**Background**

We sell science toys online. We want a solar-powered building kit whose single set of parts makes six models, one at a time: a space station, a rover, an explorer, a shuttle, a dog and an astronaut. This brief covers the station, a display model that turns in the sun. Kits travel by parcel post. Most returns in this trade come from clips that break on the second or third rebuild.

**Goals**

- In full sun the station turns steadily at 50 to 100 rpm, on a solar supply of 2.5 V and 0.1 W.
- The solar panel can be aimed by hand, from level to at least 50 degrees, and stays where it is put.
- The station runs on for at least a minute in shade. On dull days its store can be refilled from two AAA cells within half a minute.
- Wings and legs can be posed by hand.
- A movable joint that is forced comes apart unbroken and goes together again.
- The one drive also serves the rolling and the walking models, and parts are shared between models wherever possible.

**Constraints**

- 200,000 kits a year. This is a cheap product, and cost weighs heavily in every choice.
- At most 215 mm across and 120 mm high in any pose.
- At most 120 g with cells.
- It must not topple on a surface that slopes by 8 degrees, whichever way it has turned.
- The cells are standard AAA, 10.5 mm across and 44.5 mm long.
- Children of eight and over build and rebuild it by hand, without tools or glue.
- The battery compartment must not open at a single push. A short circuit must not overheat anything.
- Toy safety rules for this age apply. Use is indoors and on dry days outdoors.

---

**A tenth of a watt to turn the whole station**

The supply sets the drive. At 2.5 V, 0.1 W is 40 mA. A small coreless motor, 6 x 12 mm, runs at 8,000 rpm on that voltage and stalls at 0.18 mN m and 63 mA. The panel can't deliver the stall current, so in sun I count on 0.18 x 40/63 = 0.11 mN m.

The load is mostly friction under the station's own weight. I expect 108 g, or 1.06 N. If that rests on a plastic shoulder with a mean radius of 2.7 mm, the drag is 0.3 x 1.06 x 2.7 = 0.9 mN m.

Two reductions of 5 and 4 would leave 400 rpm, far too fast. A third of 4.6 makes 92 to 1, hence 87 rpm without load. With 55% efficiency the output gives 0.11 x 92 x 0.55 = 5.6 mN m in sun and 9.1 mN m at full stall current. A worm would save gears, but it locks when a child twists the station by hand. Spur gears can turn back through the motor.

The teeth are module 0.4. The motor's 8 teeth drive a 40-tooth wheel. Its 10-tooth pinion drives a second, identical gear, so one moulding does both stages. The last wheels have 46 teeth. At stall the output tooth carries 9.1/9.2 = 1.0 N, about 4 MPa at its root over a 2.2 mm face.

The small gears are acetal, and those that run free turn dry on 1.5 mm steel pins. The two large wheels are ABS. The centres are 0.08 mm shorter than standard, because tooth forces push the gears apart within their play.

**One drive for wheels, legs and station**

The rolling models need a driven axle and the walkers need two cranks. I split the gearbox. The upper one holds the motor, both compound gears and a 46-tooth transfer gear, which turns a wheel axle at 200 rpm. The lower one snaps on and holds the output shaft. A 10-tooth idler, 7.2 mm long, spans both 46-tooth wheels. These overlap in plan and lie 1.8 mm apart in height. In the station the wheels simply run free, which costs a little friction but no extra part.

The output shaft is a 2 mm hexagon with a crank disc pressed on each end. The disc hubs are the journals. Ball bearings would cost more than the friction they save.

**What it stands on**

If the output shaft is vertical and its lower end is held still, the whole station turns round it, and no slip ring is needed because every wire turns with the station. A dedicated wide base would stand on steeper ground, but it is a large moulding that only one model uses. The astronaut's helmet is already in the kit and fits over the lower crank peg.

Its rim is 29.4 mm across. The crank puts its centre 2.5 mm off the axis, so the nearest edge is 14.7 − 2.5 = 12.2 mm away. With the centre of mass 40 mm up, a slope of 8 degrees uses 40 x tan 8° = 5.6 mm. That leaves 6.6 mm for imbalance, so the heavy parts must face each other. The cells and their holder, 28 g, sit 26 mm behind the axis, and the motor gearbox sits as far in front. The rim's grip on a table, 0.2 x 1.06 x 13.8 = 2.9 mN m, is enough to hold the foot against the running drag. At the start up to 9.1 mN m makes it slip, and how far it wanders is to be tested.

**A ring that comes apart**

The body is a ring 108 mm across with a slot round its equator. In one piece it would need slides all round for that slot, and no other model could use its parts. I make it from two front segments, two side segments and a rear one. Each is drawn outward in its own direction, so a straight-pull tool forms its stretch of slot. A deck between them carries the battery holder, the rear legs and the panel's post. Barbed forks join the front and side segments, and once the ring is closed it also holds the deck on its two locating pins.

All these pieces are injection-moulded ABS with walls of 1.3 to 1.5 mm and mostly 0.75 degrees of draft. At 200,000 kits, moulded-in clips pay for their tools quickly, and they replace every screw. Only the deck needs a slide, for the post's pocket. The shafts are cold-headed steel, nickel plated. The tyres are moulded rubber.

**Joints that let go**

Wings and legs end in 4.4 mm balls. A rigid socket would either wear loose or break the neck. I make the socket's floor a leaf, 1.1 mm thick and 8.5 mm long, which the ball spreads by 0.2 mm. The stress is 1.5 x 2,200 x 1.1 x 0.2/8.5² = 10 MPa, low enough to stay in place for long. Snapping the ball in takes 0.5 mm, so briefly 25 MPa, where ABS yields at about 40. The leaf presses with about 1.5 N, so friction holds 0.3 x 2 x 1.5 x 2.2 = 2 N mm. A wing weighs some 1.2 g and needs about 0.35 N mm.

The panel's tray turns on a 3 mm pin in a springy hook on the shuttle's landing gear, which serves as the post. I estimate a grip of 3 N. That holds 0.3 x 2 x 3 x 1.5 = 2.7 N mm, against 1.7 N mm from a 9 g tray whose centre is 19 mm away. Stops lie at level and at 60 degrees. Past the upper one the pin levers out of the hook.

**Sun, shade and two cells**

Panel, motor and store are wired in parallel through a small one-sided board, without switch or chip. A rechargeable cell would take far longer to fill. A 3 F capacitor on a plug gives 3 F x 1 V/0.04 A = 75 s while it falls from 2.5 to 1.5 V, even at the panel's full current.

The two AAA cells only charge this stick, through a diode that keeps it under 2.8 V and a resettable fuse that trips at 0.8 A. With about 1.3 ohm in the loop, nine tenths of the charge takes 2.3 x 1.3 x 3 = 9 s. That should be too short to trip the fuse, whereas a lasting short trips it.

The rear segment is the battery lid. Two pads, 60 mm apart, must be pressed at once, and each stops after 0.8 mm. That strains its arm, 1 mm thick and 5.9 mm long to the pad's edge, by 1.5 x 1 x 0.8/5.9² = 3.4%, and ABS stands about 2% repeatedly. The stop must come sooner or the arm be longer.

**Building it**

Motor, board, pins and gears drop into the bottom shell from above, and the top shell snaps over them. The wheels, the tub, the idler, the output shaft and the cover follow. The battery module goes on next, then the post and the tray. The panel lead is plugged in while the ring is still open. It is 70 mm long, and the raised tray needs about 52. The front and side segments, limbs, stick and helmet come last. The cells are changed from behind after the lid comes off.

**Check against the brief**

- Speed: 87 rpm free and about 78 under the estimated drag. Within range by calculation, to be tested in sun. So lightly loaded, the panel may near 3 V, which means 95 rpm and the stick's limit. Its maker must give the open voltage.
- Supply: met, with a panel of 2.5 V and 0.1 W.
- Aim: met, level to 60 degrees. The holding friction is to be tested.
- Shade and refill: 75 s and about 9 s by calculation, both to be tested.
- Posing: met, with six ball joints.
- Forced joints: the balls, and the tray at its upper stop, are designed to let go. A tray forced down past level isn't shown to: 1 N on its front edge puts 43/5.7 = 7.5 N on the chin, so the hook must be made to let go first. The arms of the lid's catches are strained too far as drawn. Once that is put right, repeated rebuilding is to be tested.
- Shared drive: axle and cranks run on one motor, but the rolling and walking models aren't drawn yet, and their loads are to be worked out. The helmet, landing gear and ring segments are shared too.
- Size: met. At most 193 mm across the wing corners, and 104 mm high with the tray at 60 degrees (71 mm when level).
- Mass: 108 g estimated, to be weighed.
- Slope: passes forward and backward by estimate with the cells in, to be tested in every turn with the tray raised. Without them the centre of mass moves 23 x (26 − 3)/85 = 6 mm forward, but it starts 3 mm behind the axis. By my estimates of mass and place, the gearbox, front segments and stick then outweigh the deck, rear segment and empty holder by 16 x 27 + 8 x 40 + 2 x 57 − 10 x 18 − 8 x 39 − 5 x 26 = 244 g mm. That puts it 244/85 = 3 mm in front, within the 6.6 mm left. With the cells it lies (23 x 26 − 244)/108 = 3 mm behind, and the raised tray adds 9 x 10/108 = 0.8 mm. The offset sideways is still to be summed. Standing without cells is to be tested too.
- Cells: met, with bays 10.55 mm wide and 48.2 mm between contacts.
- Building by hand: no tools or glue, if the small press fits, the wiring and the three self-adhesive foam pads, two under the panel and one in the deck, are supplied ready joined. Whether children can push the hubs and discs home is to be tested.
- Battery lid: a single push doesn't open it. Drops are to be tested.
- Short circuit: the fuse limits a short at the charging socket, and its heat inside the deck is to be tested. The stick has no fuse of its own, so a short across it is to be tested too.
- Toy safety: to be tested. The lid has no screw, and a market that demands a tool for small cells would need one.
- Volume: one shot per kit at 30 s is 1,670 hours a year, which one press per tool can run.
- Outdoors: not shown. The push of wind on so small a foot has to be calculated.
- Cost: not costed.

I accept some weak spots. An empty stick delays the start by about 75 s for each volt it must gain. To stop the station, one shades the panel and pulls the stick. The charging socket faces down, so the module comes off or the station is turned over. The plastic springs will lose some grip over the years. That stays open: the tray sinks once its hook has lost 37%, so creep in the sun's heat must be worked out.

design.py (build123d, millimetres) builds the pieces and their assembly, and ends with product, the parts list, where each made piece names the folder of its shop programs. Its other words: bodies: what moves as one, the first standing still; joins: how the copies of a body hold; joints: a tree, each at 0 in the pose drawn; holds_by: the pair that keeps a setting, or hand, or load; flexible: thin and springy; stops: copies that meet at the end of a range; couples: gears, screws, belts and cables; cables: drawn only; order: each copy with the way it comes from, and how far; show: about six seconds of the product at work; yearly: how many are made in a year; spec: the ratings, loads, sizes and flows of such a product; drives: what moves each axis. Part 1 of 3:

FILE: design.py
"""Solar 6-in-1 kit, built as the space station: it stands on the helmet and turns round its own output shaft."""
import math
from functools import cache

from build123d import *


# ---- Common sizes. Heights of the station's pieces count from the mid-plane of the ring.
MID = 35  # mid-plane above the floor
WALL = 1.3
DRAFT = 0.75  # degrees
PLAY, PIN_PLAY = 0.2, 0.15  # clearance on a diameter: where mouldings run in each other, and on steel pins and plain pegs
TIGHT, ON_HEX, ON_STEEL = 0.04, 0.03, 0.02  # interference on a diameter: of pegs and seats, on the hexagonal shaft, and on thin round shafts
ON_MOTOR = 0.04  # interference of the pinion on the motor's smooth shaft
PRELOAD, DIMPLE = 0.2, 0.15  # how far a ball or pin spreads the jaws that hold it, and how deep it lies in each
GRIP_L = 3  # length of a fit that has no draft
SEAM = 0.05  # gap between pieces that are clipped together
LEAD_IN, FUNNEL = 0.3, 0.5  # chamfers: the usual one, and where a shaft must find its hole out of sight
BARB, SHORT_BARB = 0.45, 0.35  # height of a hook over what it catches, on long and on short arms
BARB_BACK = 60  # degrees: hooks that no finger reaches let go over this slope when the kit is rebuilt
SLIT = 1.1  # of split pegs, forks and jaws
GROOVE_W, GROOVE_DEEP = 0.6, 0.3  # panel lines
FAR = 70  # beyond every piece

# ---- Gear train, 92 
MODULE, PRESSURE_ANGLE, SHIFT = 0.4, 20, 0.3
WHEEL_BACKLASH, PINION_BACKLASH = 0.09, 0.03
ADDENDUM, DEDENDUM, ROOT_ROUND = 1, 1.35, 0.3  # in modules
CLOSER = 0.08  # the centres are short by this, since the teeth push the gears apart in their play; roots and backlash allow for it
MOTOR_TEETH, PINION_TEETH, YELLOW_TEETH, DARK_TEETH, PURPLE_TEETH = 8, 10, 40, 46, 20
SHAFT_D, SHAFT_L, AXLE_L, SHAFT_CHAMFER = 1.5, 18, 23, 0.3
AXLE_SEAT_D, AXLE_SEAT_L, COLLAR_D, COLLAR_T = 1.8, 3.4, 2.8, 0.6  # under the purple gear
HEX_AF, HEX_L, HEX_Z = 2, 32.4, 0.2
YELLOW_FACE, YELLOW_PINION_L, YELLOW_HUB_D, YELLOW_HUB_L = 1.2, 3.6, 3.6, 0.4
DARK_FACE, DARK_WEB, DARK_RIM_D = 2.2, 1.2, 15
JOURNAL_D, TRANSFER_HUB_D, TRANSFER_BOSS_Z, PURPLE_HUB_D, PURPLE_HUB_L = 2, 3.4, {1: 4.5, -1: -1.5}, 3.8, 2
SLEEVE_D, SLEEVE_BORE, OUTPUT_GRIP_L = 5.2, 2.7, 4.5  # hub of the output gear
MOTOR_PINION_L, BLUE_L = 3.2, 7.2
MOTOR_Z, MOTOR_PINION_Z, FIRST_Z, SECOND_Z, TRANSFER_Z, BLUE_Z, OUTPUT_Z = 5.8, 6.5, 7.3, 4.5, 1.3, -3.2, -2.7
END_FLOAT, TIP_ROOM, YELLOW_SHAFT_Z = 0.2, 0.35, 2
GATE_ROOM, GATE_WELL_W = 0.5, 1  # for the stub that a pin gate leaves on a gear


def beside(centre, distance, angle):
    return centre[0] + distance * math.cos(math.radians(angle)), centre[1] + distance * math.sin(math.radians(angle))


def bearing(a, b):
    return math.degrees(math.atan2(b[1] - a[1], b[0] - a[0]))


def centres(teeth_a, teeth_b):
    return MODULE * (teeth_a + teeth_b) / 2 - CLOSER


OUTPUT_AT = (0, 0)
SECOND_AT = (-1.6, -26.5)
FIRST_AT = beside(SECOND_AT, centres(PINION_TEETH, YELLOW_TEETH), 0)
MOTOR_AT = beside(FIRST_AT, centres(MOTOR_TEETH, YELLOW_TEETH), 254)
TRANSFER_AT = beside(SECOND_AT, centres(PINION_TEETH, DARK_TEETH), 102)
AXLE_AT = beside(TRANSFER_AT, centres(PURPLE_TEETH, DARK_TEETH), 151.5)
BLUE_REACH = centres(PINION_TEETH, DARK_TEETH)  # the blue pinion lies as far from the one dark gear as from the other
BLUE_AT = beside(OUTPUT_AT, BLUE_REACH, bearing(OUTPUT_AT, TRANSFER_AT) + math.degrees(math.acos(math.hypot(*TRANSFER_AT) / 2 / BLUE_REACH)))
RATIO = YELLOW_TEETH / MOTOR_TEETH * YELLOW_TEETH / PINION_TEETH * DARK_TEETH / PINION_TEETH

# ---- Motor, board and plugs
MOTOR_D, MOTOR_L, MOTOR_SHAFT_D, MOTOR_SHAFT_L, MOTOR_NOSE_D, MOTOR_NOSE_L = 6, 12, 0.8, 4, 2.2, 0.5
MOTOR_RPM, MOTOR_STALL, GEAR_EFFICIENCY = 8000, 0.00018, 0.55  # at 2.5 V; N m
BOARD_X, BOARD_Y = -17.1, -26.4  # middle of its copper side
BOARD_W, BOARD_L, BOARD_T, BOARD_TAB_W, BOARD_TAB_L = 15, 16, 1.2, 11, 1.4
UPRIGHT_PINS_Y, LYING_PINS_Y, PIN_HOLE_D = 4, -1.8, 0.95
MOTOR_PADS, MOTOR_PAD_HOLE_D = ((-6.2, -6.6), (-6.2, -4.2)), 0.7
# JST XH, three ways
XH_PITCH, XH_PIN, XH_TAIL, XH_W, XH_T, XH_H, XH_LYING_T, XH_SETBACK, XH_OFFSET = 2.5, 0.64, 3.4, 9.9, 5.75, 7, 6.1, 2.2, 0.5
PLUG_W, PLUG_T, PLUG_L, PLUG_IN = 8.5, 4.25, 7.75, 5.2
STICK_X = BOARD_X - BOARD_T - XH_LYING_T / 2
WIRE_D, MOTOR_WIRE_D = 1.0, 0.8
CAN_D, CAN_L, CAN_FROM, SLEEVE_T, SLEEVE_WAIST_D = 8, 18, 16, 0.3, 7  # the storage stick stands straight in its socket
DIODE_AT, DIODE_D, DIODE_L = (-30, 16, -0.5), 3.2, 7  # in the left bay of the deck
RESISTOR_AT, RESISTOR_W, RESISTOR_T, RESISTOR_L = (-34.4, 18.5, -0.5), 8, 3.6, 8  # a PTC disc beside it, clear of the walls

# ---- Upper gearbox: blocks as (x0, x1, y0, y1, corner radius), half height, edge radius
BODY = (-17, 20.8, -39.1, -16.6, 3), 13.5, 2.2
PAD = (-16.8, 12.3, -39.3, -27.5, 2.2), 17, 1.7
TAIL = (-26.3, -12, -39, -16.7, 2.5), 9, 1.6
CHEST = (17, 24, -31.8, -26.8, 0), 7.2, 0
HUMP_AT, HUMP_D, HUMP_H = (4, -34), 17.5, 7.6
LUG_R, LUG_H, LUG_STEP = 5.9, 7, (0.2, -11.3)  # the tyres stand 1.1 beyond the lug
PEG_AT, PEG_D, PEG_TOP, PEG_SLOT_W, PEG_SLOT_L, PEG_FLANGE_D, PEG_FLANGE_H, PEG_BARB_W, PEG_BARB_L, PEG_WINDOW = (4, -32.7), 4, 26, 1.2, 5.5, 5.6, 1.5, 2.4, 1.2, 1.1
VENT, DUMMY_VENT = (-14.2, -8, -36.8, -34.6), (-14, -8, -32.6, -30.6)
BADGE_AT, BADGE_D, BADGE_H = (10, -22.4), 7, 0.6
RIDGE, RIDGE_TOP, BOARD_GROOVE_Y = (-5, 4, -19.4, -17, 0.8), 14.8, (-36.2, -18.8)
PAD_LINE_X, BODY_LINE_Y, NOSE_LINE_X, NOSE_LINE_Y = -1.4, -24, 13.6, -30
PINS_AT, PIN_D, PIN_L, BOSS_D = ((17.8, -19.6), (17.8, -36.1), (-12.7, -24)), 2, 3, 4.2
SHAFT_BOSS_D, SEAT_D, SEAT_LEDGE_D, SEAT_SLOT_W = 3.8, 8.4, 4.2, 2.4
YOKE_Z, YOKE_GAP = 2.4, (6, 168)  # the top shell's yoke round the motor's front: where it ends, and the angles between which it is open for the gears
SHELL_LOOP, SHELL_LOOP_X = (4.8, 5.2), -13.2
TAB_X, TAB_Z, TAB_CATCH_Y, TAB_NOSE, TAB_BARB = (10.4, 14.4), (10, 11.1), -10, 2.6, 0.5  # hooks that hold the lower gearbox
KEY_X, KEY_L = (15.6, 17.6), 2.6  # stiff tongue beside each hook, which locates it
FORK_X = {1: 13, -1: -8}  # where the front segments clip in
FORK_W, FORK_GAP, FORK_H, FORK_NOSE, FORK_CATCH_Y = 3.6, 1.2, 3, 2, {1: BODY[0][2] + WALL, -1: PAD[0][2] + WALL}
HUB_Z, HUB_L, HUB_D, HUB_FLANGE_D, HUB_WALL, HUB_BOSS_D = 7.4, 5.7, 9.6, 11.2, 1, 3.6
TYRE_D, TYRE_BORE, TYRE_W, TYRE_SHOULDER, TREADS = 14, 9.4, 4, 0.7, 16

# ---- Lower gearbox: sections as (x0, x1, z0, z1, corner radius)
LOWER, TUB_DEPTH, TUB_EDGE, COVER_DEPTH, COVER_EDGE = (-17.5, 20.8, -15, 15, 5), 16.5, 1.6, 11.1, 4.5
PORCH, PORCH_DEPTH = (-22.3, -14, -6.5, 6.5, 0), 6.8
WELL_CORNER, WELL_R = (-8.1, -1.9), 7.4
TUB_WINDOW_Y = -4.4
CRADLE_W, CRADLE_Z, CHEEK_W, CHEEK_H, CHEEK_ANGLE = 4.2, (7.6, 10.3), 6.6, 2, 30  # seats of the blue pinion's pin, and the cheeks beside the pinion
PLATE, PLATE_H, COVER_LINE_Y = (-7.5, 7.5, -3.7, 3.7), 0.4, 7.4
DECK_PINS, DECK_PIN_L = ((7.3, 2.2), (-7.3, 2.8)), 3  # height and diameter: they go together one way only
LOOP_BAR, LOOP_T, LOOP_RAIL, LOOP_NOSE = 1.3, 1.1, 1.1, 0.7
GEARBOX_LOOP = 6.4, 5.2  # width and reach

# ---- Crank discs and helmet
DISC_D, DISC_T, DISC_RIBS, DISC_RIB_D = 29, 2.3, 36, 1.1
LOWER_DISC_Z, UPPER_DISC_Z = HEX_Z - 15.6, HEX_Z + 15.6  # the station rests on the lower one; the upper one is 0.45 clear
DISC_HUB_D, DISC_HUB_L, SHOULDER_D, SHOULDER_H, NUB_D, NUB_H = 4.4, 4, 6.4, 0.35, 2.4, 1.5
CRANK_R, CRANK_D, CRANK_L, CRANK_GRIP, CRANK_BARB, CRANK_BARB_W = 5, 4, 8, 6.4, 0.3, 2
DISC_WINDOW, DISC_TAB = (-2, 2, 3.4, 5.6), (-1.2, 1.2, 2, 3.2)
ARROW = [(-1.3, 7), (1.3, 7), (1.3, 9.4), (3, 9.4), (0, 12.2), (-3, 9.4), (-1.3, 9.4)]
CRANK_ANGLE = 165  # both arrows point the same way
DOME_R, DOME_SKIRT, DOME_RIM, DOME_RIM_H, DOME_RIB, DOME_BAND_W = 14.2, 2.3, 0.5, 1.5, 0.6, 2
DOME_SOCKET_X, DOME_SOCKET_D, EAR_W, EAR_H, CROSS_RIB_W, CROSS_RIB_L = 7.5, 6.6, 8, 8.5, 1.1, 8
DOME_TOP = MID + LOWER_DISC_Z - DISC_T

# ---- Ring
RING_R, RING_WALL, RING_INNER_R = 54, 1.4, 38
NOSE_R, SHOULDER_R, NOSE_ANGLE, TOP_SLOPE = 7, 16, 48, 2  # two arcs and a shallow cone
PANEL_R, PANEL_RISE = 47, 0.3  # raised inner band
REAR_BANDS = (49.3, 0.15), (45, 0.55)  # two more on top of the rear segment
SLOT_R, FRONT_SLOT_R, SLOT_HALF, SLOT_FLARE = 48.5, 46.5, 2, 4
SEAM_X, SEAM_Y, POST_W = 39, 25, 2.4
FRONT_EAR = {1: ((21.1, -25.5), (27, -26.7)), -1: ((26.6, -22.3), (29.3, -24.2))}
FRONT_TIP, FRONT_NOTCH, FRONT_POST_X = (37.4, -6.7), (3.5, -41.2), 25
TIE_Y, TIE_W, TIE_T, TIE_X, TIE_BOSS = -17, 3.2, 1, 44.6, (5.8, 6.4)  # a barbed fork between front and side segment closes the ring
STICK_WINDOW = (-29.3, -14.3, -6, 6, 3.5)
FRONT_LINE_X, FRONT_TICKS_X, FRONT_PORT = 23, (6, 14, 30, 34.5), (27.5, 35, 4.6, 7.2)
SIDE_SLOT_Y, SIDE_POSTS_Y, SIDE_POST_X = {1: (-40, 13.5), -1: (-18.4, 13.5)}, (-9, 6), 44
SIDE_LINES_Y, SIDE_PORTS = (-2, -21), ((-17.5, -9.5, 5.2, 7.6), (16, 24.5, 5.6, 7), (29.5, 32.5, 0.8, 2.8))
SIDE_FACET = [(-13, 1), (-9, 4.4), (6, 4.4), (12, 1)]
FIN, FIN_Z, FIN_SLOPE = [(36, -9.5), (SEAM_X, -10.5), (43.5, -4), (43.5, 4), (SEAM_X, 9.5), (36, 8.5)], (9.8, 11), 20
NOSE, NOSE_Z = [(36, -22.2), (48, -22.5), (51.3, -24.5, 1), (48.3, -31.3, 1), (45.6, -32.3), (43.4, -35, 1), (36, -35.2)], (-3.6, 4.8)
THUMB, THUMB_X = (10.2, 13.9, 7.2, 9.2), 33.3  # tab of the right segment that lies in the deck's corner
BOX_X, BOX_HALF = (45.2, 49.5, 54), 3.7  # socket of the deck's fork: its floor, widest place and mouth
CHANNEL_R, CHANNEL_X, TRUSS_X, TRUSS_BAYS, TRUSS_T = 50, 33, 15, 6, 1.2
REAR_SLITS, REAR_HOLES, REAR_OVAL, REAR_CORNER_PORT = ((17, 24), (25.2, 31)), ((11, -5.7, 4), (4.5, -5.5, 2.6)), (17, 25, -6.2, -4.6, 0.7), (34.6, 37.4, -2, 2)
REAR_TRACK_X, REAR_TRACK_W, REAR_TICKS_X, REAR_STOP_X = 15.5, 2.6, (0, 7.5, 23, 29), 8
LOOPS_X, LOOP_REACH, LOOP_W, LOOP_Z, DETENT_BACK = {1: 30.2, -1: 24}, {1: 2.4, -1: 5.2}, 7.2, 9.9, 0.8  # above and below
CATCH_W, PRESS_PAD_W, PRESS_PAD_L, PRESS_PAD_Z = {1: 3, -1: 4.6}, 5.8, 1.8, (10.8, 12.3)  # a fingertip presses the pad in front of each upper loop
PRESS_EARS_W, PRESS_TRAVEL = 10.8, 0.8  # the pad's ears land on the deck's roof before its arm is overbent
COCKPIT_R = 7.3

# ---- Deck, cell holder and charging socket
DECK_Y, DECK_PART_Y, DECK_HALF, DECK_WALL, DECK_CORNER = COVER_DEPTH + SEAM, 21, 9.7, 1.5, 2.2
TONGUE = [(-24, 24), (24, 24), (24, 30), (14, 38.5), (-14, 38.5), (-24, 30)]
DECK_SLIT_Y, DECK_SLIT_W, CATCH_ARM_T, DECK_LINE_X = 15.1, 1.3, 1, 13
DECK_ARM, DECK_ARM_Y = (31.5, SEAM_X - 0.2, -6.6, 6.6), 6
DECK_BOSS, DECK_BOSS_H, DECK_BOSS_POCKET = (25.5, 32, -3.5, 3.5, 1), 0.8, (27, 30.4, -1.5, 1.5)
LEAD_NOTCH_X, LEAD_NOTCH_Y = (-31.5, -28.5), 21.5  # in the floor, open to the rim
CLIP_W, CLIP_T, CLIP_NOSE = 3.8, 1.25, 1.8
STUD_D, STUD_H, STUD_SLOT = 4.2, 6.5, 1.3
HANGER_X, HANGER_W, HANGER_T, HANGER_Z, HANGER_FORK_T, HANGER_FORK_H = 14.3, 6.2, 6, -14.2, 1.1, 4
HOLDER_L, HOLDER_W, HOLDER_H, HOLDER_FLOOR, HOLDER_Z = 52, 24.5, 12, 1.5, -6.2
CELL_D, CELL_L, CELL_PIP_D, CELL_PIP_L, CELL_PITCH = 10.3, 43.1, 3.7, 1.2, 11.5  # IEC R03 (AAA)
PAD_L, PAD_W, PAD_T = 10, 6, 1.5
HOLDER_Y = DECK_Y + DECK_WALL + 0.7 * PAD_T + HOLDER_W / 2  # the squeezed pad presses it against the lid's stops
RAIL_X, SLEEVE_Z, SLEEVE_SLIT, SLEEVE_HOOK_W, CHARGER_Z = 18, (-16.2, -11.8), 1.4, 3.2, -14.2

# ---- Landing gear and solar tray
HINGE_Y, HINGE_Z, HINGE_D, HOOK_TIP, TILT_MIN, TILT_MAX = 17.3, 29.2, 3, 1.4, -0.5, 60
HOOK_L, HOOK_T, SPINE_Y, YOKE_T = 9.3, 2, 29.7, 3.2  # the hook's lower jaw is a spring
CHIN_Y = 11.6, 13.6  # the tray lies on it when it is level
STOP_UNDER, STOP_OVER, STOP_LEAN = 0.8, 0.5, 15  # an overhanging step on the hook's back, under and over the corner of the raised tray's rim
STRUT_X, STRUT_T, BLOCK_TOP, WEB_HALF, WEB_Z, PRONG_T, PRONG_NOSE, STRUT_BAR = -15.3, 4, 16.4, 3.55, 11.3, 1, 1.4, 1.8
TENON_HALF, TENON_Z = 2.15, 8.3  # between the prongs, down through the deck's roof
ROLLER_AT, ROLLER_D, ROLLER_W, BUSH_D, BUSH_FLANGE_D, BUSH_FLANGE_T, STUB_D, HOOD_R, HOOD_RECESS_D = (25.8, 31.5), 8.6, 2.9, 5, 6.6, 1.2, 3, 4, 3.4
SCISSOR = [(17.2, 17.6), (19.2, 17.6), (16.6, 19.9), (18.8, 22), (16.8, 22), (14.6, 19.9)]
TRAY_Y, TRAY_MID, TRAY_CORNER, TRAY_SIDE_R, TRAY_CORNER_R = -2, 23.6, 19.6, 55, 9
TRAY_BOTTOM, TRAY_FLOOR, TRAY_TOP, CROWN_R, NOTCH_HALF = 27, 29, 33.3, 90, 2.8
PANEL_L, PANEL_W, PANEL_T, PANEL_GAP = 36, 30, 2.5, 0.2
TRAY_WINDOW, TRAY_LEAD_X, TRAY_PADS = (-14, -4, -6.5, 6.5), -9, ((12, 0, 90), (-11, -10.6, 0))  # under the panel
LEAD_GRIP_AT, LEAD_GRIP_L, LEAD_GRIP_H, LEAD_GRIP_GAP = (-18.2, 4), 2, 2, 1.8  # two ribs pinch the panel's leads
TRAY_LUG, TRAY_LUG_TOP = [(20, 3), (23.5, 4.2, 0.8), (23.5, 10.5, 0.8), (19.5, 13)], 30.8
TRAY_LEG, TRAY_LEG_GAP = (6.5, 11.2, -14.5, -6.5), 1.2  # over the upper disc, which stands still
TRAY_BALL, TRAY_DIMPLES = (12.5, -24.4, 29), ((-7.5, -18.8), (8, -18.8), (-7, 18), (12.5, 18))
TRAY_SIDE_DIMPLE, TRAY_NOTCH = (19.8, 20.9, -1.4, 1.4, 0.5), (3.3, 7.6, -17.3, -14)
TRAY_HOLLOWS = [(-16.6, 16.5), (16.6, 16.5), (15.8, 18), (11, 19.3), (0, 20.9), (-11, 19.3), (-15.8, 18)], [(19.4, -6), (20.7, -6), (21, 0), (20.7, 6), (19.4, 6)]

# ---- Ball joints, legs and wings
BALL_D, NECK_D = 4.4, 2.5  # the balls are solid
SOCKET_HALF, SOCKET_PARTING, SOCKET_FRONT, SOCKET_SIDE = 3.5, 3.6, 1.2, 0.6
JAW_L, JAW_T, JAW_HALF = 8.5, 1.1, (BALL_D - PRELOAD) / 2 - DIMPLE
WING_PARTING = JAW_L + WALL / 2  # the side segments are gated on the socket's back wall
FRONT_BALL, REAR_BALL, WING_BALL = (33.7, -27.5, -12.6), (35.4, 27.5, -13.4), (SEAM_X + SOCKET_PARTING, 0, -12.2)
FRONT_LEG_TILT, FRONT_LEG_ANGLE, REAR_LEG_TILT, REAR_LEG_ANGLE, WING_SWING, WING_LIFT, WING_ROLL = 16, 60, 19, 85, 18, 3, 8
LEG = [(4, 1.2), (5.4, 2.2), (6.8, 2.2), (6.5, -1.7), (12.8, -2.3), (14.2, 2.8), (35, 2.8), (33.5, -2.7), (18.4, -4.8), (12.2, -10), (1.8, -9.5), (4, -2)]
LEG_WINDOWS = [(15.2, 1.7), (18.7, 1.7), (18.4, -2.2), (14.3, -2.2)], [(30.6, 1.7), (33.5, 1.7), (32.6, -1.7), (29.6, -2.1)]
LEG_POCKET, LEG_T, LEG_WEB = [(19.9, 1.7), (29.4, 1.7), (28.4, -2.3), (19.6, -3.4)], 3.4, 1.4
FOOT, FOOT_W = [(-5.5, -8.8), (14, -9.7), (14.8, -12.3), (4, -18.4), (-6.2, -15)], 8.4
FOOT_TABS, FOOT_TAB_L = ([(4.5, -10.2), (5.7, -10.1), (8.2, -15), (7.1, -15.6)], [(-5.6, -10.8), (-4.5, -11), (-4.9, -14.3), (-6, -14.1)]), 2
WING_ROOT, WING_TIP, WING_W, WING_T, WING_BORDER, WING_RECESS, WING_BAR = 4.3, 53, 17, 1.4, 1.1, 0.3, 2
WING_TAB_L, WING_TAB_W, WING_RIB_H, WING_RIBS, RIVET_D = 5.5, 1.1, 1.4, 3, 1


# ---------------------------------------------------------------- Shapes that all mouldings are made of
def spot(axis, u, v, at):
    return Vector({"x": (at, u, v), "y": (u, at, v), "z": (u, v, at)}[axis])


def rect(u0, u1, v0, v1, r=0):
    return [(u0, v0, r), (u1, v0, r), (u1, v1, r), (u0, v1, r)]


def flipped(outline, across=1, along=1):
    return [(across * u, along * v, *r) for u, v, *r in outline]


def section(axis, outline, at, inset=0):
    """The wire of an outline of (u, v) or (u, v, corner radius) across an axis, moved inward by inset."""
    points = [Vector(p[0], p[1]) for p in outline]
    hand = math.copysign(1, sum(a.cross(b).Z for a, b in zip(points, points[1:] + points[:1])))
    corners = []
    for k, point in enumerate(points):
        come, go = (point - points[k - 1]).normalized(), (points[(k + 1) % len(points)] - point).normalized()
        left, right = (Vector(-d.Y, d.X) * hand for d in (come, go))
        tip = point + (left + right) * (inset / (1 + left.dot(right)))
        if len(outline[k]) < 3 or not outline[k][2]:
            corners.append([tip])
            continue
        turn = math.atan2(come.cross(go).Z * hand, come.dot(go))
        r = max(outline[k][2] - math.copysign(1, turn) * inset, 0.2)
        run = r * math.tan(abs(turn) / 2)
        corners.append([tip - come * run, tip + (go - come).normalized() * (r / math.cos(turn / 2) - r), tip + go * run])
    corners = [[spot(axis, p.X, p.Y, at) for p in corner] for corner in corners]
    edges = []
    for corner, following in zip(corners, corners[1:] + corners[:1]):
        edges += [Edge.make_three_point_arc(*corner)] if len(corner) == 3 else []
        edges.append(Edge.make_line(corner[-1], following[0]))
    return Wire(edges)


def far_edges(solid, axis, end):
    return [e for e in solid.edges() if all(abs(tuple(e @ t)["xyz".index(axis)] - end) < 1e-4 for t in (0, 0.5, 1))]


def drafted(axis, outline, start, end, draft=DRAFT, inset=0, edge=0):
    """An outline extruded along an axis. It narrows by the draft toward its end, whose edge may be rounded."""
    taper = abs(end - start) * math.tan(math.radians(draft))
    solid = Solid.make_loft([section(axis, outline, start, inset), section(axis, outline, end, inset + taper)], ruled=True)
    return solid.fillet(edge, far_edges(solid, axis, end)) if edge > 0 else solid


def both_ways(axis, outline, middle, reach, draft=DRAFT):
    """The same to both sides of a parting plane."""
    taper = reach * math.tan(math.radians(draft))
    return Solid.make_loft([section(axis, outline, middle + k * reach, abs(k) * taper) for k in (-1, 0, 1)], ruled=True)


def rod(axis, centre, d, start, end, draft=DRAFT, lead_in=0):
    """A round pin, boss or hole along an axis, which narrows toward its end."""
    plane, length = Plane(spot(axis, *centre, start), z_dir=spot(axis, 0, 0, end - start)), abs(end - start)
    solid = Solid.make_cone(d / 2, d / 2 - length * math.tan(math.radians(draft)), length, plane) if draft else Solid.make_cylinder(d / 2, length, plane)
    return solid.chamfer(lead_in, None, far_edges(solid, axis, end)) if lead_in else solid


def turned(axis, centre, *steps):
    """A round body along an axis through steps of (diameter, place)."""
    with BuildPart() as body:
        with BuildSketch(Plane.XZ):
            Polygon(*sorted([(0, steps[0][1]), (0, steps[-1][1])], key=lambda p: -p[1]), *[(d / 2, at) for d, at in (steps if steps[0][1] < steps[-1][1] else steps[::-1])], align=None)
        revolve()
    return Plane(spot(axis, *centre, 0), z_dir=spot(axis, 0, 0, 1)).location * body.part.solid()


def bore(axis, centre, d, start, end, lead_in=LEAD_IN, draft=0):
    """A plain seat for a pin or shaft, with a lead-in at its mouth."""
    return rod(axis, centre, d, start, end, draft).fuse(rod(axis, centre, d + 2 * lead_in, start, start + math.copysign(lead_in + 0.1, end - start), 45))


def mortise(axis, outline, start, end):
    """The same for a tenon or fork; the outline is that of its far end."""
    grow = abs(end - start) * math.tan(math.radians(0.5))
    return drafted(axis, outline, start, end, 0.5, -grow).fuse(drafted(axis, outline, start, start + math.copysign(LEAD_IN + 0.1, end - start), 45, -grow - LEAD_IN))


def deep_bore(axis, centre, d, start, end):
    """A lead-in and a drafted hole guide into the straight fit near its floor, which has a lead-in of its own."""
    way = math.copysign(1, end - start)
    fit = end - way * (GRIP_L - END_FLOAT)
    return turned(axis, centre, (d + 3 * LEAD_IN, start), (d + 1.5 * LEAD_IN, start + way * LEAD_IN), (d + LEAD_IN, fit - way * LEAD_IN), (d, fit), (d, end))


def peg(axis, centre, d, start, end):
    """Fits near its root, and tapers toward its tip."""
    step = start + math.copysign(GRIP_L, end - start)
    return rod(axis, centre, d, start, step, 0).fuse(rod(axis, centre, d, step, end, 2, LEAD_IN))


def barb_run(barb):
    return barb / math.tan(math.radians(BARB_BACK))


def prong(root, catch, inner, outer, barb=BARB, nose=CLIP_NOSE):
    """The outline of a springy arm as (along, across). The barb stands on its outer face, and its back begins at catch."""
    along, out = math.copysign(1, catch - root), math.copysign(1, outer - inner)
    crest, tip = catch + along * barb_run(barb), catch + along * nose
    return [(root, inner), (tip - along * nose / 2, inner), (tip, inner + out * 0.15), (tip, outer - out * 0.2), (crest + along * 0.3, outer + out * barb), (crest, outer + out * barb), (catch, outer), (root, outer)]


def swapped(outline):
    return [(v, u) for u, v in outline]


def block(x0, x1, y0, y1, z0, z1):
    return Solid.make_box(abs(x1 - x0), abs(y1 - y0), abs(z1 - z0), Plane((min(x0, x1), min(y0, y1), min(z0, z1))))


def ball(centre, d):
    return Pos(*centre) * Solid.make_sphere(d / 2)


def cut(*tools):
    add(list(tools), mode=Mode.SUBTRACT)


def loop_latch(width, reach, root):
    """Two rails and a cross bar with a chamfered nose. They reach along +x from the seam, over a face at z = 0."""
    end, rail = reach + LOOP_BAR, width / 2 - LOOP_RAIL
    under = [(-SEAM, -2), (-SEAM, SEAM), (end - LOOP_NOSE, SEAM), (end + LOOP_NOSE, SEAM + 1.7 * LOOP_NOSE), (end + LOOP_NOSE, -2)]
    frame = drafted("x", rect(-width / 2, width / 2, -1, LOOP_T + 2 * SEAM), end, -root).cut(drafted("y", under, -width, width, 0))
    return frame.cut(drafted("x", rect(-rail, rail, -2, 3), -root - 1, reach, 0.5, -0.1))


def catch_width(loop_width):
    return loop_width - 2 * (LOOP_RAIL + PLAY)


def loop_catch(width, reach, back=0):
    """The ramp that a loop rides over, and the step that it drops behind; with a sloping back it is a detent."""
    step, top = reach - SEAM, BARB + SEAM
    outline = [(0.2, -0.7), (0.2, -0.2), (step - back - 0.7, top), (step - back, top), *[(step, SEAM)] * (back > 0), (step, -0.7)]
    return both_ways("y", outline, 0, width / 2, 0)


def socket_pocket():
    """The room between a socket's jaws, and the slits in its sides that free the lower one. A rib under the roof stops the ball at its dimples."""
    half, beyond = (BALL_D + PLAY) / 2, SOCKET_HALF + 0.5
    right = [(beyond, -JAW_HALF), (beyond, SLIT - JAW_HALF), (half, SLIT - JAW_HALF), (half, JAW_HALF)]
    rib = drafted("x", rect(-WALL / 2, WALL / 2, SLIT - JAW_HALF, SOCKET_HALF), -JAW_L - 0.1, -BALL_D / 2 - SEAM)
    return drafted("x", right + flipped(right, -1)[::-1], SOCKET_FRONT, -JAW_L, 0.5, -0.01).cut(rib)


def ball_socket(rise, parting=SOCKET_PARTING):
    """A square socket that opens along +x, with the ball's centre at the origin. The ball lies in a dimple of the roof and in one of the
    lower jaw. That is the whole floor, a leaf that presses it with 1.5 N and stays under 10 MPa."""
    outline = rect(-SOCKET_HALF, SOCKET_HALF, -JAW_HALF - JAW_T - 0.05, rise)
    with BuildPart() as socket:
        add([drafted("x", outline, -parting, end) for end in (SOCKET_FRONT, -JAW_L - WALL)])
        cut(socket_pocket(), block(SOCKET_SIDE, 4, -4, 4, 0.1 - JAW_HALF, JAW_HALF - 0.1))
        Sphere((BALL_D - PRELOAD) / 2, rotation=(90, 0, 0), mode=Mode.SUBTRACT)
    return socket.part


# ---------------------------------------------------------------- Gears and shafts
def teeth_sketch(teeth, shift):
    """Involute teeth with round roots, the first along +x."""
    pitch, angle = MODULE * teeth / 2, math.radians(PRESSURE_ANGLE)
    base, tip, root = pitch * math.cos(angle), pitch + MODULE * (ADDENDUM + shift), pitch - MODULE * (DEDENDUM - shift)
    thickness = MODULE * (math.pi / 2 + 2 * shift * math.tan(angle)) - (WHEEL_BACKLASH if shift < 0 else PINION_BACKLASH)

    def flank(r, side, k):
        slope = math.acos(min(base / r, 1))
        half = thickness / 2 / pitch + math.tan(angle) - angle - math.tan(slope) + slope
        return Vector(*beside((0, 0), r, 360 * k / teeth + side * math.degrees(half)))

    foot = root + MODULE * ROOT_ROUND
    low, edges = max(base, foot), []
    for k in range(teeth):
        for side in (-1, 1):
            edges.append(Edge.make_three_point_arc(*(flank(r, side, k) for r in (low, (low + tip) / 2, tip))))
            edges += [Edge.make_line(flank(foot, side, k), flank(low, side, k))] if foot < base else []
        edges += [Edge.make_line(flank(tip, -1, k), flank(tip, 1, k)), Edge.make_three_point_arc(flank(foot, 1, k), beside((0, 0), root, 360 * (k + 0.5) / teeth), flank(foot, -1, k + 1))]
    return Face(Wire(edges))


def gear_room(centre, teeth, shift, start, end):
    """Thins a wall where a gear's tips come near it."""
    return rod("z", centre, MODULE * (teeth + 2 * (ADDENDUM + shift)) + 2 * TIP_ROOM, start, end, 0.5)


def meshed(centre, teeth, mate_centre, mate_teeth, mate_angle):
    """The angle at which a gear's teeth lie in the gaps of its mate."""
    line = bearing(mate_centre, centre)
    return line + 180 + 180 / teeth - (mate_angle - line) * mate_teeth / teeth


def pinion(teeth, length, shaft_d):
    with BuildPart() as gear:
        extrude(teeth_sketch(teeth, SHIFT), length, dir=(0, 0, 1))
        cut(bore("z", (0, 0), shaft_d, 0, length))
    return gear.part


def make_motor_pinion():
    """Pressed on at the factory, as tight as the motor's maker asks."""
    return pinion(MOTOR_TEETH, MOTOR_PINION_L, MOTOR_SHAFT_D - ON_MOTOR)


def gate_well():
    """Sinks the blue pinion's gate under its end face, at the foot of one tooth"""
    return drafted("z", rect(0, MODULE * PINION_TEETH, -GATE_WELL_W / 2, GATE_WELL_W / 2), BLUE_L, BLUE_L - GATE_ROOM, 3)


def make_blue_pinion():
    """An idler, free on its pin; both its ends run on the tub's cheeks."""
    with BuildPart() as gear:
        add(pinion(PINION_TEETH, BLUE_L, SHAFT_D + PIN_PLAY))
        cut(gate_well())
    return gear.part


def make_yellow_gear():
    with BuildPart() as gear:
        extrude(teeth_sketch(YELLOW_TEETH, -SHIFT), YELLOW_FACE, dir=(0, 0, 1))
        extrude(teeth_sketch(PINION_TEETH, SHIFT), YELLOW_PINION_L, dir=(0, 0, -1))
        add(rod("z", (0, 0), YELLOW_HUB_D, YELLOW_FACE, YELLOW_FACE + YELLOW_HUB_L))
        cut(bore("z", (0, 0), SHAFT_D + PIN_PLAY, -YELLOW_PINION_L, YELLOW_FACE + YELLOW_HUB_L))
    return gear.part


def make_purple_gear():
    """Pressed against the axle's collar at the factory; its hub takes the end float under the top shell."""
    with BuildPart() as gear:
        extrude(teeth_sketch(PURPLE_TEETH, SHIFT), DARK_FACE, dir=(0, 0, 1))
        add(rod("z", (0, 0), PURPLE_HUB_D, DARK_FACE, DARK_FACE + PURPLE_HUB_L))
        cut(bore("z", (0, 0), AXLE_SEAT_D - TIGHT, 0, DARK_FACE + PURPLE_HUB_L))
    return gear.part


def dark_wheel():
    with BuildPart() as gear:
        extrude(teeth_sketch(DARK_TEETH, -SHIFT), DARK_FACE, dir=(0, 0, 1))
        cut(rod("z", (0, 0), DARK_RIM_D, DARK_FACE, DARK_WEB, 10))
    return gear.part


def make_transfer_gear():
    """Carries the drive from the second yellow gear to the axle and the blue pinion, on journals of its own. The upper one ends short, for its gate"""
    with BuildPart() as gear:
        add(dark_wheel())
        for side, boss in TRANSFER_BOSS_Z.items():
            shoulder = boss - side * END_FLOAT - TRANSFER_Z
            add(rod("z", (0, 0), TRANSFER_HUB_D, DARK_WEB / 2, shoulder))
            add(rod("z", (0, 0), JOURNAL_D, shoulder, side * (LUG_H - (GATE_ROOM if side > 0 else END_FLOAT)) - TRANSFER_Z, 0.5, LEAD_IN))
    return gear.part


def hexagon(across_flats):
    return [beside((0, 0), across_flats / math.sqrt(3), 60 * k) for k in range(6)]


def hex_bore(start, end):
    return drafted("z", hexagon(HEX_AF - ON_HEX), start, end, 0).fuse(rod("z", (0, 0), SLEEVE_BORE, start, start + math.copysign(FUNNEL, end - start), 45))


def make_output_gear():
    """Its hub is a sleeve that stands on the lower crank disc and ends under the upper one"""
    low, high = LOWER_DISC_Z + DISC_HUB_L - OUTPUT_Z, UPPER_DISC_Z - DISC_HUB_L - END_FLOAT - OUTPUT_Z
    with BuildPart() as gear:
        add(dark_wheel())
        add([rod("z", (0, 0), SLEEVE_D, start, end, 0.6) for start, end in ((0, low), (DARK_WEB, high))])
        cut(hex_bore(0, OUTPUT_GRIP_L), *[rod("z", (0, 0), SLEEVE_BORE, start, end, -0.6) for start, end in ((0, low), (OUTPUT_GRIP_L, high))])
    return gear.part


def shaft_steps(length, *between):
    """A round shaft with pointed ends, as (diameter, z)."""
    end, tip = length / 2, SHAFT_D - 2 * SHAFT_CHAMFER
    return (tip, -end), (SHAFT_D, SHAFT_CHAMFER - end), *between, (SHAFT_D, end - SHAFT_CHAMFER), (tip, end)


def axle_steps():
    under, top = TRANSFER_Z - COLLAR_T, TRANSFER_Z + AXLE_SEAT_L
    return shaft_steps(AXLE_L, (SHAFT_D, under), (COLLAR_D, under), (COLLAR_D, TRANSFER_Z), (AXLE_SEAT_D, TRANSFER_Z), (AXLE_SEAT_D, top), (SHAFT_D, top + SHAFT_CHAMFER))


def hex_steps():
    """The round that takes the corners off the hexagonal shaft's ends."""
    end, over = HEX_L / 2, 2 * HEX_AF / math.sqrt(3) + 0.02
    return (over - 2 * FUNNEL, -end), (over, FUNNEL - end), (over, end - FUNNEL), (over - 2 * FUNNEL, end)


def make_short_shaft():
    with BuildPart() as shaft:
        add(turned("z", (0, 0), *shaft_steps(SHAFT_L)))
    return shaft.part


def make_axle():
    """Knurled where the purple gear and the hubs sit. The gear's seat is thicker, so that its bore passes over a hub's knurl."""
    with BuildPart() as axle:
        add(turned("z", (0, 0), *axle_steps()))
    return axle.part


def make_hex_shaft():
    with BuildPart() as shaft:
        with BuildSketch():
            RegularPolygon(HEX_AF / 2, 6, major_radius=False)
        extrude(amount=HEX_L / 2, both=True)
        add(turned("z", (0, 0), *hex_steps()), mode=Mode.INTERSECT)
    return shaft.part


def make_wheel_hub():
    """Pushed on until the axle meets the floor of its bore, which leaves it clear of the gearbox."""
    with BuildPart() as hub:
        Cylinder(HUB_FLANGE_D / 2, HUB_WALL, align=(Align.CENTER, Align.CENTER, Align.MIN))
        add(rod("z", (0, 0), HUB_D + 0.1, HUB_WALL, HUB_L, lead_in=LEAD_IN))
        cut(rod("z", (0, 0), HUB_D - 2 * HUB_WALL - 0.2, HUB_L, HUB_WALL))
        add(rod("z", (0, 0), HUB_BOSS_D, HUB_WALL, AXLE_L / 2 - HUB_Z + HUB_WALL, lead_in=FUNNEL))
        add(drafted("z", rect(-HUB_D / 2 + 0.6, HUB_D / 2 - 0.6, -HUB_WALL / 2, HUB_WALL / 2), HUB_WALL, HUB_L / 2))  # spoke
        cut(bore("z", (0, 0), SHAFT_D - ON_STEEL, 0, AXLE_L / 2 - HUB_Z))
    return hub.part


def make_tyre():
    with BuildPart() as tyre:
        with BuildSketch():
            Circle(TYRE_D / 2)
            Circle(TYRE_BORE / 2, mode=Mode.SUBTRACT)
        extrude(amount=TYRE_W)
        fillet(tyre.edges().filter_by(GeomType.CIRCLE).sort_by(SortBy.RADIUS)[-2:], TYRE_SHOULDER)
        with PolarLocations(TYRE_D / 2, TREADS):
            Box(0.4, 0.5, 3 * TYRE_W, mode=Mode.SUBTRACT)
    return tyre.part


# ---------------------------------------------------------------- Upper gearbox
def shell_blocks(side, inset=0):
    """The outside of one shell or, moved inward, the room in it."""
    x, y = AXLE_AT
    lug = [(x - LUG_R, -22), (x - LUG_R, y + LUG_R, LUG_R - 0.1), (x + LUG_R, y + LUG_R, LUG_R - 0.1), (x + LUG_R, LUG_STEP[1]), (*LUG_STEP, 3), (LUG_STEP[0], -22)]
    blocks = [drafted("z", rect(*plan), 0, side * (height - inset), inset=inset, edge=edge - inset) for plan, height, edge in (BODY, PAD, TAIL, CHEST)]
    blocks.append(drafted("z", lug, 0, side * (LUG_H - inset), inset=inset))
    blocks.append(rod("z", HUMP_AT, HUMP_D - 2 * inset, 0, side * (HUMP_H - inset), lead_in=0.8 - inset / 2))
    return blocks[0].fuse(*blocks[1:])


def peg_windows(side):
    """The cores that form the undersides of the split peg's barbs leave through these"""
    x, y = PEG_AT
    near = PEG_D / 2 - 0.2
    return [drafted("z", rect(x + k * near, x + k * (near + PEG_WINDOW), y - PEG_BARB_W / 2, y + PEG_BARB_W / 2), side * (PEG_TOP - PEG_BARB_L), 0, -0.5) for k in (1, -1)]


def shell_notches(side):
    """In the rim: for the two plugs, the front segments' forks and the transfer gear, and a relief under the hook"""
    front, back, socket_y = BODY[0][2], BODY[0][3], BOARD_Y + UPRIGHT_PINS_Y + XH_OFFSET
    notches = [
        drafted("z", rect(STICK_X - PLUG_T / 2 - 0.5, STICK_X + PLUG_T / 2 + 0.5, front - 1, front + 2), 0, side * (PLUG_W / 2 + 0.4)),
        drafted("z", rect(TAIL[0][0] - 1, TAIL[0][0] + 3, socket_y - XH_T / 2 - PLAY, socket_y + XH_T / 2 + PLAY), 0, side * (XH_W / 2 + PLAY)),
        *[block(x - FORK_W / 2 - SEAM, x + FORK_W / 2 + SEAM, front - 1.5, front + 2, 0, side * (FORK_H / 2 + SEAM)) for x in FORK_X.values()],
        drafted("z", rect(TAB_X[0] - 0.2, KEY_X[1] + 0.2, back - 0.3, TAB_CATCH_Y + TAB_NOSE + 1), 0, side * TAB_Z[0], 0.6)]
    return notches + [rod("z", TRANSFER_AT, MODULE * (DARK_TEETH + 3.5), 0, TRANSFER_Z + DARK_FACE + 3 * END_FLOAT)] * (side > 0)


def shell_latches():
    """Where the top shell's loops lie: on the chest and on the front wall."""
    _, chest_x, y0, y1, _ = CHEST[0]
    return [Plane(at, x_dir=(0, 0, -1), z_dir=out).location for at, out in (((chest_x, (y0 + y1) / 2, 0), (1, 0, 0)), ((SHELL_LOOP_X, PAD[0][2], 0), (0, -1, 0)))]

def gearbox_shell(side):
    """side 1: the top shell, with the pins that locate, the loops that hold and the motor's yoke; -1: the bottom shell, with the motor's seat."""
    (px, py), pad_top, body_top = PEG_AT, side * PAD[1], side * BODY[1]
    room = shell_blocks(side, WALL)
    with BuildPart() as shell:
        add(shell_blocks(side))
        add(rod("z", BADGE_AT, BADGE_D, body_top - side, body_top + side * BADGE_H, 10))
        add(drafted("z", rect(*RIDGE), body_top - side * BODY[2], side * RIDGE_TOP, edge=0.7))
        cut(room)
        # Panel lines, over the top and down the front
        for x, top, front, back in ((PAD_LINE_X, PAD[1], PAD[0][2], PAD[0][3]), (NOSE_LINE_X, BODY[1], BODY[0][2], BODY_LINE_Y - 2)):
            face, floor = front + GROOVE_DEEP, top - GROOVE_DEEP
            line = [(front - 1, HUMP_H + 0.4), (face + 0.1, HUMP_H + 0.4), (face + 0.25, floor - 1.2), (face + 1.4, floor), (back, floor), (back, top + 1), (front - 1, top + 1)]
            cut(drafted("x", flipped(line, 1, side), x - GROOVE_W / 2, x + GROOVE_W / 2, 0))
        floor = body_top - side * GROOVE_DEEP
        cut(block(BODY[0][0], BADGE_AT[0] - BADGE_D / 2 - 0.5, BODY_LINE_Y, BODY_LINE_Y + GROOVE_W, floor, body_top + side))
        cut(block(NOSE_LINE_X, BODY[0][1], NOSE_LINE_Y, NOSE_LINE_Y + GROOVE_W, floor, body_top + side))
        tail_top = side * TAIL[1]
        cut(block(TAIL[0][0], BOARD_X - BOARD_T, BODY_LINE_Y, BODY_LINE_Y + GROOVE_W, tail_top - side * GROOVE_DEEP, tail_top + side))
        cut(drafted("z", rect(BOARD_X - BOARD_T - 0.2, BOARD_X + SEAM, *BOARD_GROOVE_Y), tail_top + side * 0.1, tail_top - side * GROOVE_DEEP, 0))
        cut(drafted("z", rect(*VENT), pad_top, pad_top - side * 2), drafted("z", rect(*DUMMY_VENT), pad_top, pad_top - side * GROOVE_DEEP))
        # Split peg, the pivot of the walkers' limbs
        add(rod("z", PEG_AT, PEG_FLANGE_D, pad_top - side * 0.5, pad_top + side * PEG_FLANGE_H, lead_in=LEAD_IN))
        add(rod("z", PEG_AT, PEG_D + 0.1, pad_top, side * PEG_TOP))
        barb_z = side * (PEG_TOP - PEG_BARB_L)
        add(rod("z", PEG_AT, PEG_D + 2 * BARB, barb_z, side * PEG_TOP, 25) & block(px - PEG_D, px + PEG_D, py - PEG_BARB_W / 2, py + PEG_BARB_W / 2, 0, side * FAR))
        cut(drafted("z", rect(px - PEG_SLOT_W / 2, px + PEG_SLOT_W / 2, py - PEG_D, py + PEG_D), side * PEG_TOP, side * (PEG_TOP - PEG_SLOT_L)))
        # Hook for the lower gearbox
        back, (low, high) = BODY[0][3] - 0.8, TAB_Z
        hook = prong(back, TAB_CATCH_Y, low, high, TAB_BARB, TAB_NOSE)
        add(drafted("x", flipped(hook, 1, side), *TAB_X, 0))
        add(block(*KEY_X, back, BODY[0][3] + KEY_L, side * low, side * high))
        # Bosses of the yellow gears' shafts end at the gears
        inside = shell_blocks(side, WALL / 2)
        for centre, level in ((FIRST_AT, FIRST_Z), (SECOND_AT, SECOND_Z)):
            end = level + YELLOW_FACE + YELLOW_HUB_L + END_FLOAT if side > 0 else level - YELLOW_PINION_L - END_FLOAT
            boss = rod("z", centre, SHAFT_BOSS_D + 0.3, body_top - side * WALL / 2, end, 0.5)
            if side > 0 and centre == SECOND_AT:
                boss = boss.cut(rod("z", FIRST_AT, MODULE * (YELLOW_TEETH + 2.5), 0, FIRST_Z + YELLOW_FACE + 2 * END_FLOAT, 0))
            add(boss.fuse(rod("z", centre, SHAFT_BOSS_D + 0.3, body_top - side * WALL / 2, pad_top, -0.5) & inside))
            tip = YELLOW_SHAFT_Z + side * SHAFT_L / 2  # the shaft is shut in between two blind holes
            cut(bore("z", centre, SHAFT_D + SEAM, end, tip + 2 * END_FLOAT) if side > 0 else deep_bore("z", centre, SHAFT_D + SEAM, end, tip))
        for centre in PINS_AT:
            add(rod("z", centre, BOSS_D + 0.3, body_top, 0, 0.5) & inside)
            if side > 0:
                add(rod("z", centre, PIN_D, 0, -PIN_L, 0, LEAD_IN))
            else:
                cut(bore("z", centre, PIN_D + SEAM, 0, -PIN_L - END_FLOAT), rod("z", centre, PIN_D - 0.5, -PIN_L, -BODY[1] + 2.5, 0.6))
        # Long bearings keep the transfer gear and the axle upright while the top shell comes down
        skin, boss_end, axle_end = side * (LUG_H - WALL / 2), TRANSFER_BOSS_Z[side], TRANSFER_Z - COLLAR_T - END_FLOAT
        add(rod("z", TRANSFER_AT, BOSS_D + 0.3, skin, boss_end))
        if side < 0:
            add(rod("z", AXLE_AT, SHAFT_BOSS_D + 0.3, skin, axle_end))
            # Split seat of the motor, whose leads leave through the slot
            mx, my = MOTOR_AT
            add(rod("z", MOTOR_AT, SEAT_D + 0.4, pad_top, 0) & inside)
            cut(deep_bore("z", MOTOR_AT, MOTOR_D - 2 * TIGHT, 0, MOTOR_Z - MOTOR_L), rod("z", (mx, my + 0.6), SEAT_LEDGE_D, -1, pad_top + WALL))
            cut(drafted("z", rect(mx - SEAT_SLOT_W / 2, mx + SEAT_SLOT_W / 2 + 0.4, my, my + SEAT_D / 2 + 0.5), 0, pad_top + WALL))
        else:  # a yoke holds the can beside its pinion, and a ledge in it keeps the motor down
            gap = [MOTOR_AT, *[beside(MOTOR_AT, SEAT_D, angle) for angle in (YOKE_GAP[0], sum(YOKE_GAP) / 2, YOKE_GAP[1])]]
            add(rod("z", MOTOR_AT, SEAT_D + 0.4, pad_top, YOKE_Z).cut(drafted("z", gap, pad_top, 0, -0.6)) & inside)
            cut(bore("z", MOTOR_AT, MOTOR_D + PIN_PLAY, YOKE_Z, MOTOR_Z + SEAM, FUNNEL, DRAFT), gear_room(MOTOR_AT, MOTOR_TEETH, SHIFT, MOTOR_Z, pad_top - WALL))
            cut(gear_room(AXLE_AT, PURPLE_TEETH, SHIFT, 0, TRANSFER_Z + DARK_FACE + 3 * END_FLOAT))
        add([place * (loop_latch(*SHELL_LOOP, 4) if side > 0 else loop_catch(catch_width(SHELL_LOOP[0]), SHELL_LOOP[1])) for place in shell_latches()])
        cut(*peg_windows(side), *shell_notches(side))
        cut(bore("z", TRANSFER_AT, JOURNAL_D + PLAY, boss_end, side * (LUG_H + 0.1), FUNNEL if side > 0 else LEAD_IN, 0.5))
        cut(bore("z", AXLE_AT, SHAFT_D + PIN_PLAY, *((LUG_H - WALL, LUG_H + 0.1, FUNNEL) if side > 0 else (axle_end, -LUG_H - 0.1))))
        cut(mortise("z", rect(BOARD_X - BOARD_T - SEAM, BOARD_X + SEAM, BOARD_Y - BOARD_TAB_W / 2 - SEAM, BOARD_Y + BOARD_TAB_W / 2 + SEAM), side * (TAIL[1] - WALL), tail_top))
    return shell.part


def make_top_shell():
    return gearbox_shell(1)


def make_bottom_shell():
    return gearbox_shell(-1)


# ---------------------------------------------------------------- Lower gearbox
def gearbox_latches():
    """Where the tub's loops lie: on the right wall and on the porch."""
    return [Plane((x, 0, 0), x_dir=(0, 1, 0), z_dir=(way, 0, 0)).location for x, way in ((LOWER[1], 1), (PORCH[0], -1))]


def tub_body(inset=0):
    x, y = WELL_CORNER
    well = [(-FAR, -2 * TUB_DEPTH), (x + 0.5, -2 * TUB_DEPTH), (x, y, WELL_R), (-FAR, y)]
    body = drafted("y", rect(*LOWER), 0, inset - TUB_DEPTH, inset=inset, edge=TUB_EDGE - inset).fuse(drafted("y", rect(*PORCH), 0, y - 1, inset=inset))
    return body.cut(drafted("z", well, -FAR, FAR, 0, -inset))


def tub_windows():
    """The upper gearbox's lug and the transfer gear come in here"""
    half, x, step, reach = LUG_H + SEAM, WELL_CORNER[0], LUG_STEP[0] + LEAD_IN, TRANSFER_AT[0] + MODULE * (DARK_TEETH + 4) / 2
    low, high = TRANSFER_Z - 2 * LEAD_IN, TRANSFER_Z + DARK_FACE + 2 * LEAD_IN
    floor = [(x - 2, -half), (step, -half), (step, low), (reach, low), (reach, high), (step, high), (step, half), (x - 2, half)]
    return [drafted("y", floor, WALL - TUB_DEPTH + 0.6, -TUB_DEPTH - 1, -DRAFT), drafted("y", rect(x - 3, x + 2.4, -half, half), TUB_WINDOW_Y, -TUB_DEPTH - 1, -DRAFT)]


def bearing_cuts():
    return [rod("z", OUTPUT_AT, DISC_HUB_D + PLAY, -FAR, FAR, 0), rod("z", BLUE_AT, SHAFT_D + ON_STEEL, -SHAFT_L / 2 - END_FLOAT, SHAFT_L / 2 + END_FLOAT, 0)]


def cradle(side):
    return rect(BLUE_AT[0] - CRADLE_W / 2, BLUE_AT[0] + CRADLE_W / 2, side * CRADLE_Z[0], side * CRADLE_Z[1])


def make_gearbox_tub():
    with BuildPart() as tub:
        add(tub_body())
        cut(tub_body(WALL))
        floor = WALL / 2 - TUB_DEPTH
        for side in (1, -1):
            add(drafted("y", cradle(side), floor, BLUE_AT[1]))
            for x in (TAB_X[0], TAB_X[1] - WALL):  # two ribs that the hook drops behind
                add(drafted("y", rect(x, x + WALL, side * (TAB_Z[1] + SEAM), side * (LOWER[3] - 0.8)), floor + 0.3, TAB_CATCH_Y - SEAM, 0.5))
            cut(block(TAB_X[0] - 0.1, TAB_X[1] + 0.1, -TUB_DEPTH - 1, floor + 1, side * (TAB_Z[0] - TAB_BARB - 0.1), side * (TAB_Z[1] + SEAM)))
            cut(block(KEY_X[0] - SEAM, KEY_X[1] + SEAM, -TUB_DEPTH - 1, floor + 1, side * (TAB_Z[0] - SEAM), side * (TAB_Z[1] + SEAM)))
        # Two cheeks place the blue pinion on its pin, which drops through their notches
        (x, y), flare = BLUE_AT, math.tan(math.radians(CHEEK_ANGLE))
        apex = y - (SHAFT_D + PLAY) / 2 / math.sin(math.radians(CHEEK_ANGLE))
        notch = [(x + k * flare * (top - apex), top) for k, top in ((1, y - SHAFT_D / 2 - PLAY / 2), (1, y + CHEEK_H + 1), (-1, y + CHEEK_H + 1), (-1, y - SHAFT_D / 2 - PLAY / 2))]
        for z in (BLUE_Z - END_FLOAT - WALL, BLUE_Z + BLUE_L + END_FLOAT):
            cheek = drafted("y", rect(x - CHEEK_W / 2, x + CHEEK_W / 2, z - SEAM, z + WALL + SEAM), floor, y + CHEEK_H, 0.6, edge=LEAD_IN)
            add(cheek.cut(drafted("z", notch, -FAR, FAR, 0)))
        cut(*tub_windows(), gear_room(OUTPUT_AT, DARK_TEETH, -SHIFT, OUTPUT_Z - 1, OUTPUT_Z + DARK_FACE + 1))
        cut(*bearing_cuts())
        add([place * loop_latch(*GEARBOX_LOOP, -WELL_CORNER[1]) for place in gearbox_latches()])
    return tub.part


def cover_body(inset=0):
    return drafted("y", rect(*LOWER), 0, COVER_DEPTH - inset, inset=inset, edge=COVER_EDGE - inset).fuse(drafted("y", rect(*PORCH), 0, PORCH_DEPTH - inset, inset=inset))


def make_gearbox_cover():
    with BuildPart() as cover:
        add(cover_body())
        cut(cover_body(WALL))
        cut(drafted("y", rect(-FAR, FAR, -GROOVE_W / 2, GROOVE_W / 2), COVER_LINE_Y, COVER_DEPTH + 1, -DRAFT).cut(cover_body(GROOVE_DEEP)))
        add(drafted("y", rect(*PLATE), COVER_DEPTH - WALL / 2, COVER_DEPTH + PLATE_H))
        for side in (1, -1):  # fingers close the cradles
            add(drafted("y", cradle(side), COVER_DEPTH - WALL, BLUE_AT[1], 0.5, -0.15))
        for z, d in DECK_PINS:
            add(rod("y", (0, z), d + 2.2, COVER_DEPTH - WALL / 2, COVER_DEPTH - DECK_PIN_L))
            cut(bore("y", (0, z), d + PIN_PLAY, COVER_DEPTH, COVER_DEPTH - DECK_PIN_L))
        cut(*bearing_cuts())
        add([place * loop_catch(catch_width(GEARBOX_LOOP[0]), GEARBOX_LOOP[1]) for place in gearbox_latches()])
    return cover.part


def tab_windows():
    """The blades that form the backs of a disc's tabs leave through these."""
    x0, x1, near, far = DISC_TAB
    return [drafted("z", flipped(rect(x0, x1, near + SEAM, far + 0.4), 1, k), WALL - DISC_HUB_L, DISC_T, -0.5) for k in (1, -1)]


def crank_windows(past=0):
    """The blades that form the backs of the crank peg's barbs leave through these."""
    near = math.sqrt(CRANK_D ** 2 - CRANK_BARB_W ** 2) / 2 + SEAM
    outline = rect(CRANK_R - CRANK_BARB_W / 2, CRANK_R + CRANK_BARB_W / 2, near, near + PEG_WINDOW)
    return [drafted("z", flipped(outline, 1, k), DISC_T + CRANK_GRIP + past, 0, -0.5) for k in (1, -1)]


def crank_peg():
    """A long split peg. Its halves spring along y from a round-bottomed slit, by 1.2 % of strain, and their barbs catch under the helmet's socket."""
    at, catch, top = (CRANK_R, 0), DISC_T + CRANK_GRIP, DISC_T + CRANK_L
    crest, over = catch + CRANK_BARB + SEAM, CRANK_D + 2 * CRANK_BARB
    barbs = turned("z", at, (CRANK_D - 0.8, catch), (CRANK_D - 2 * SEAM, catch), (over, crest), (over, crest + 0.2), (CRANK_D - 0.6, top))
    return peg("z", at, CRANK_D, DISC_T, top).fuse(barbs & block(CRANK_R - CRANK_BARB_W / 2, CRANK_R + CRANK_BARB_W / 2, -FAR, FAR, 0, FAR))
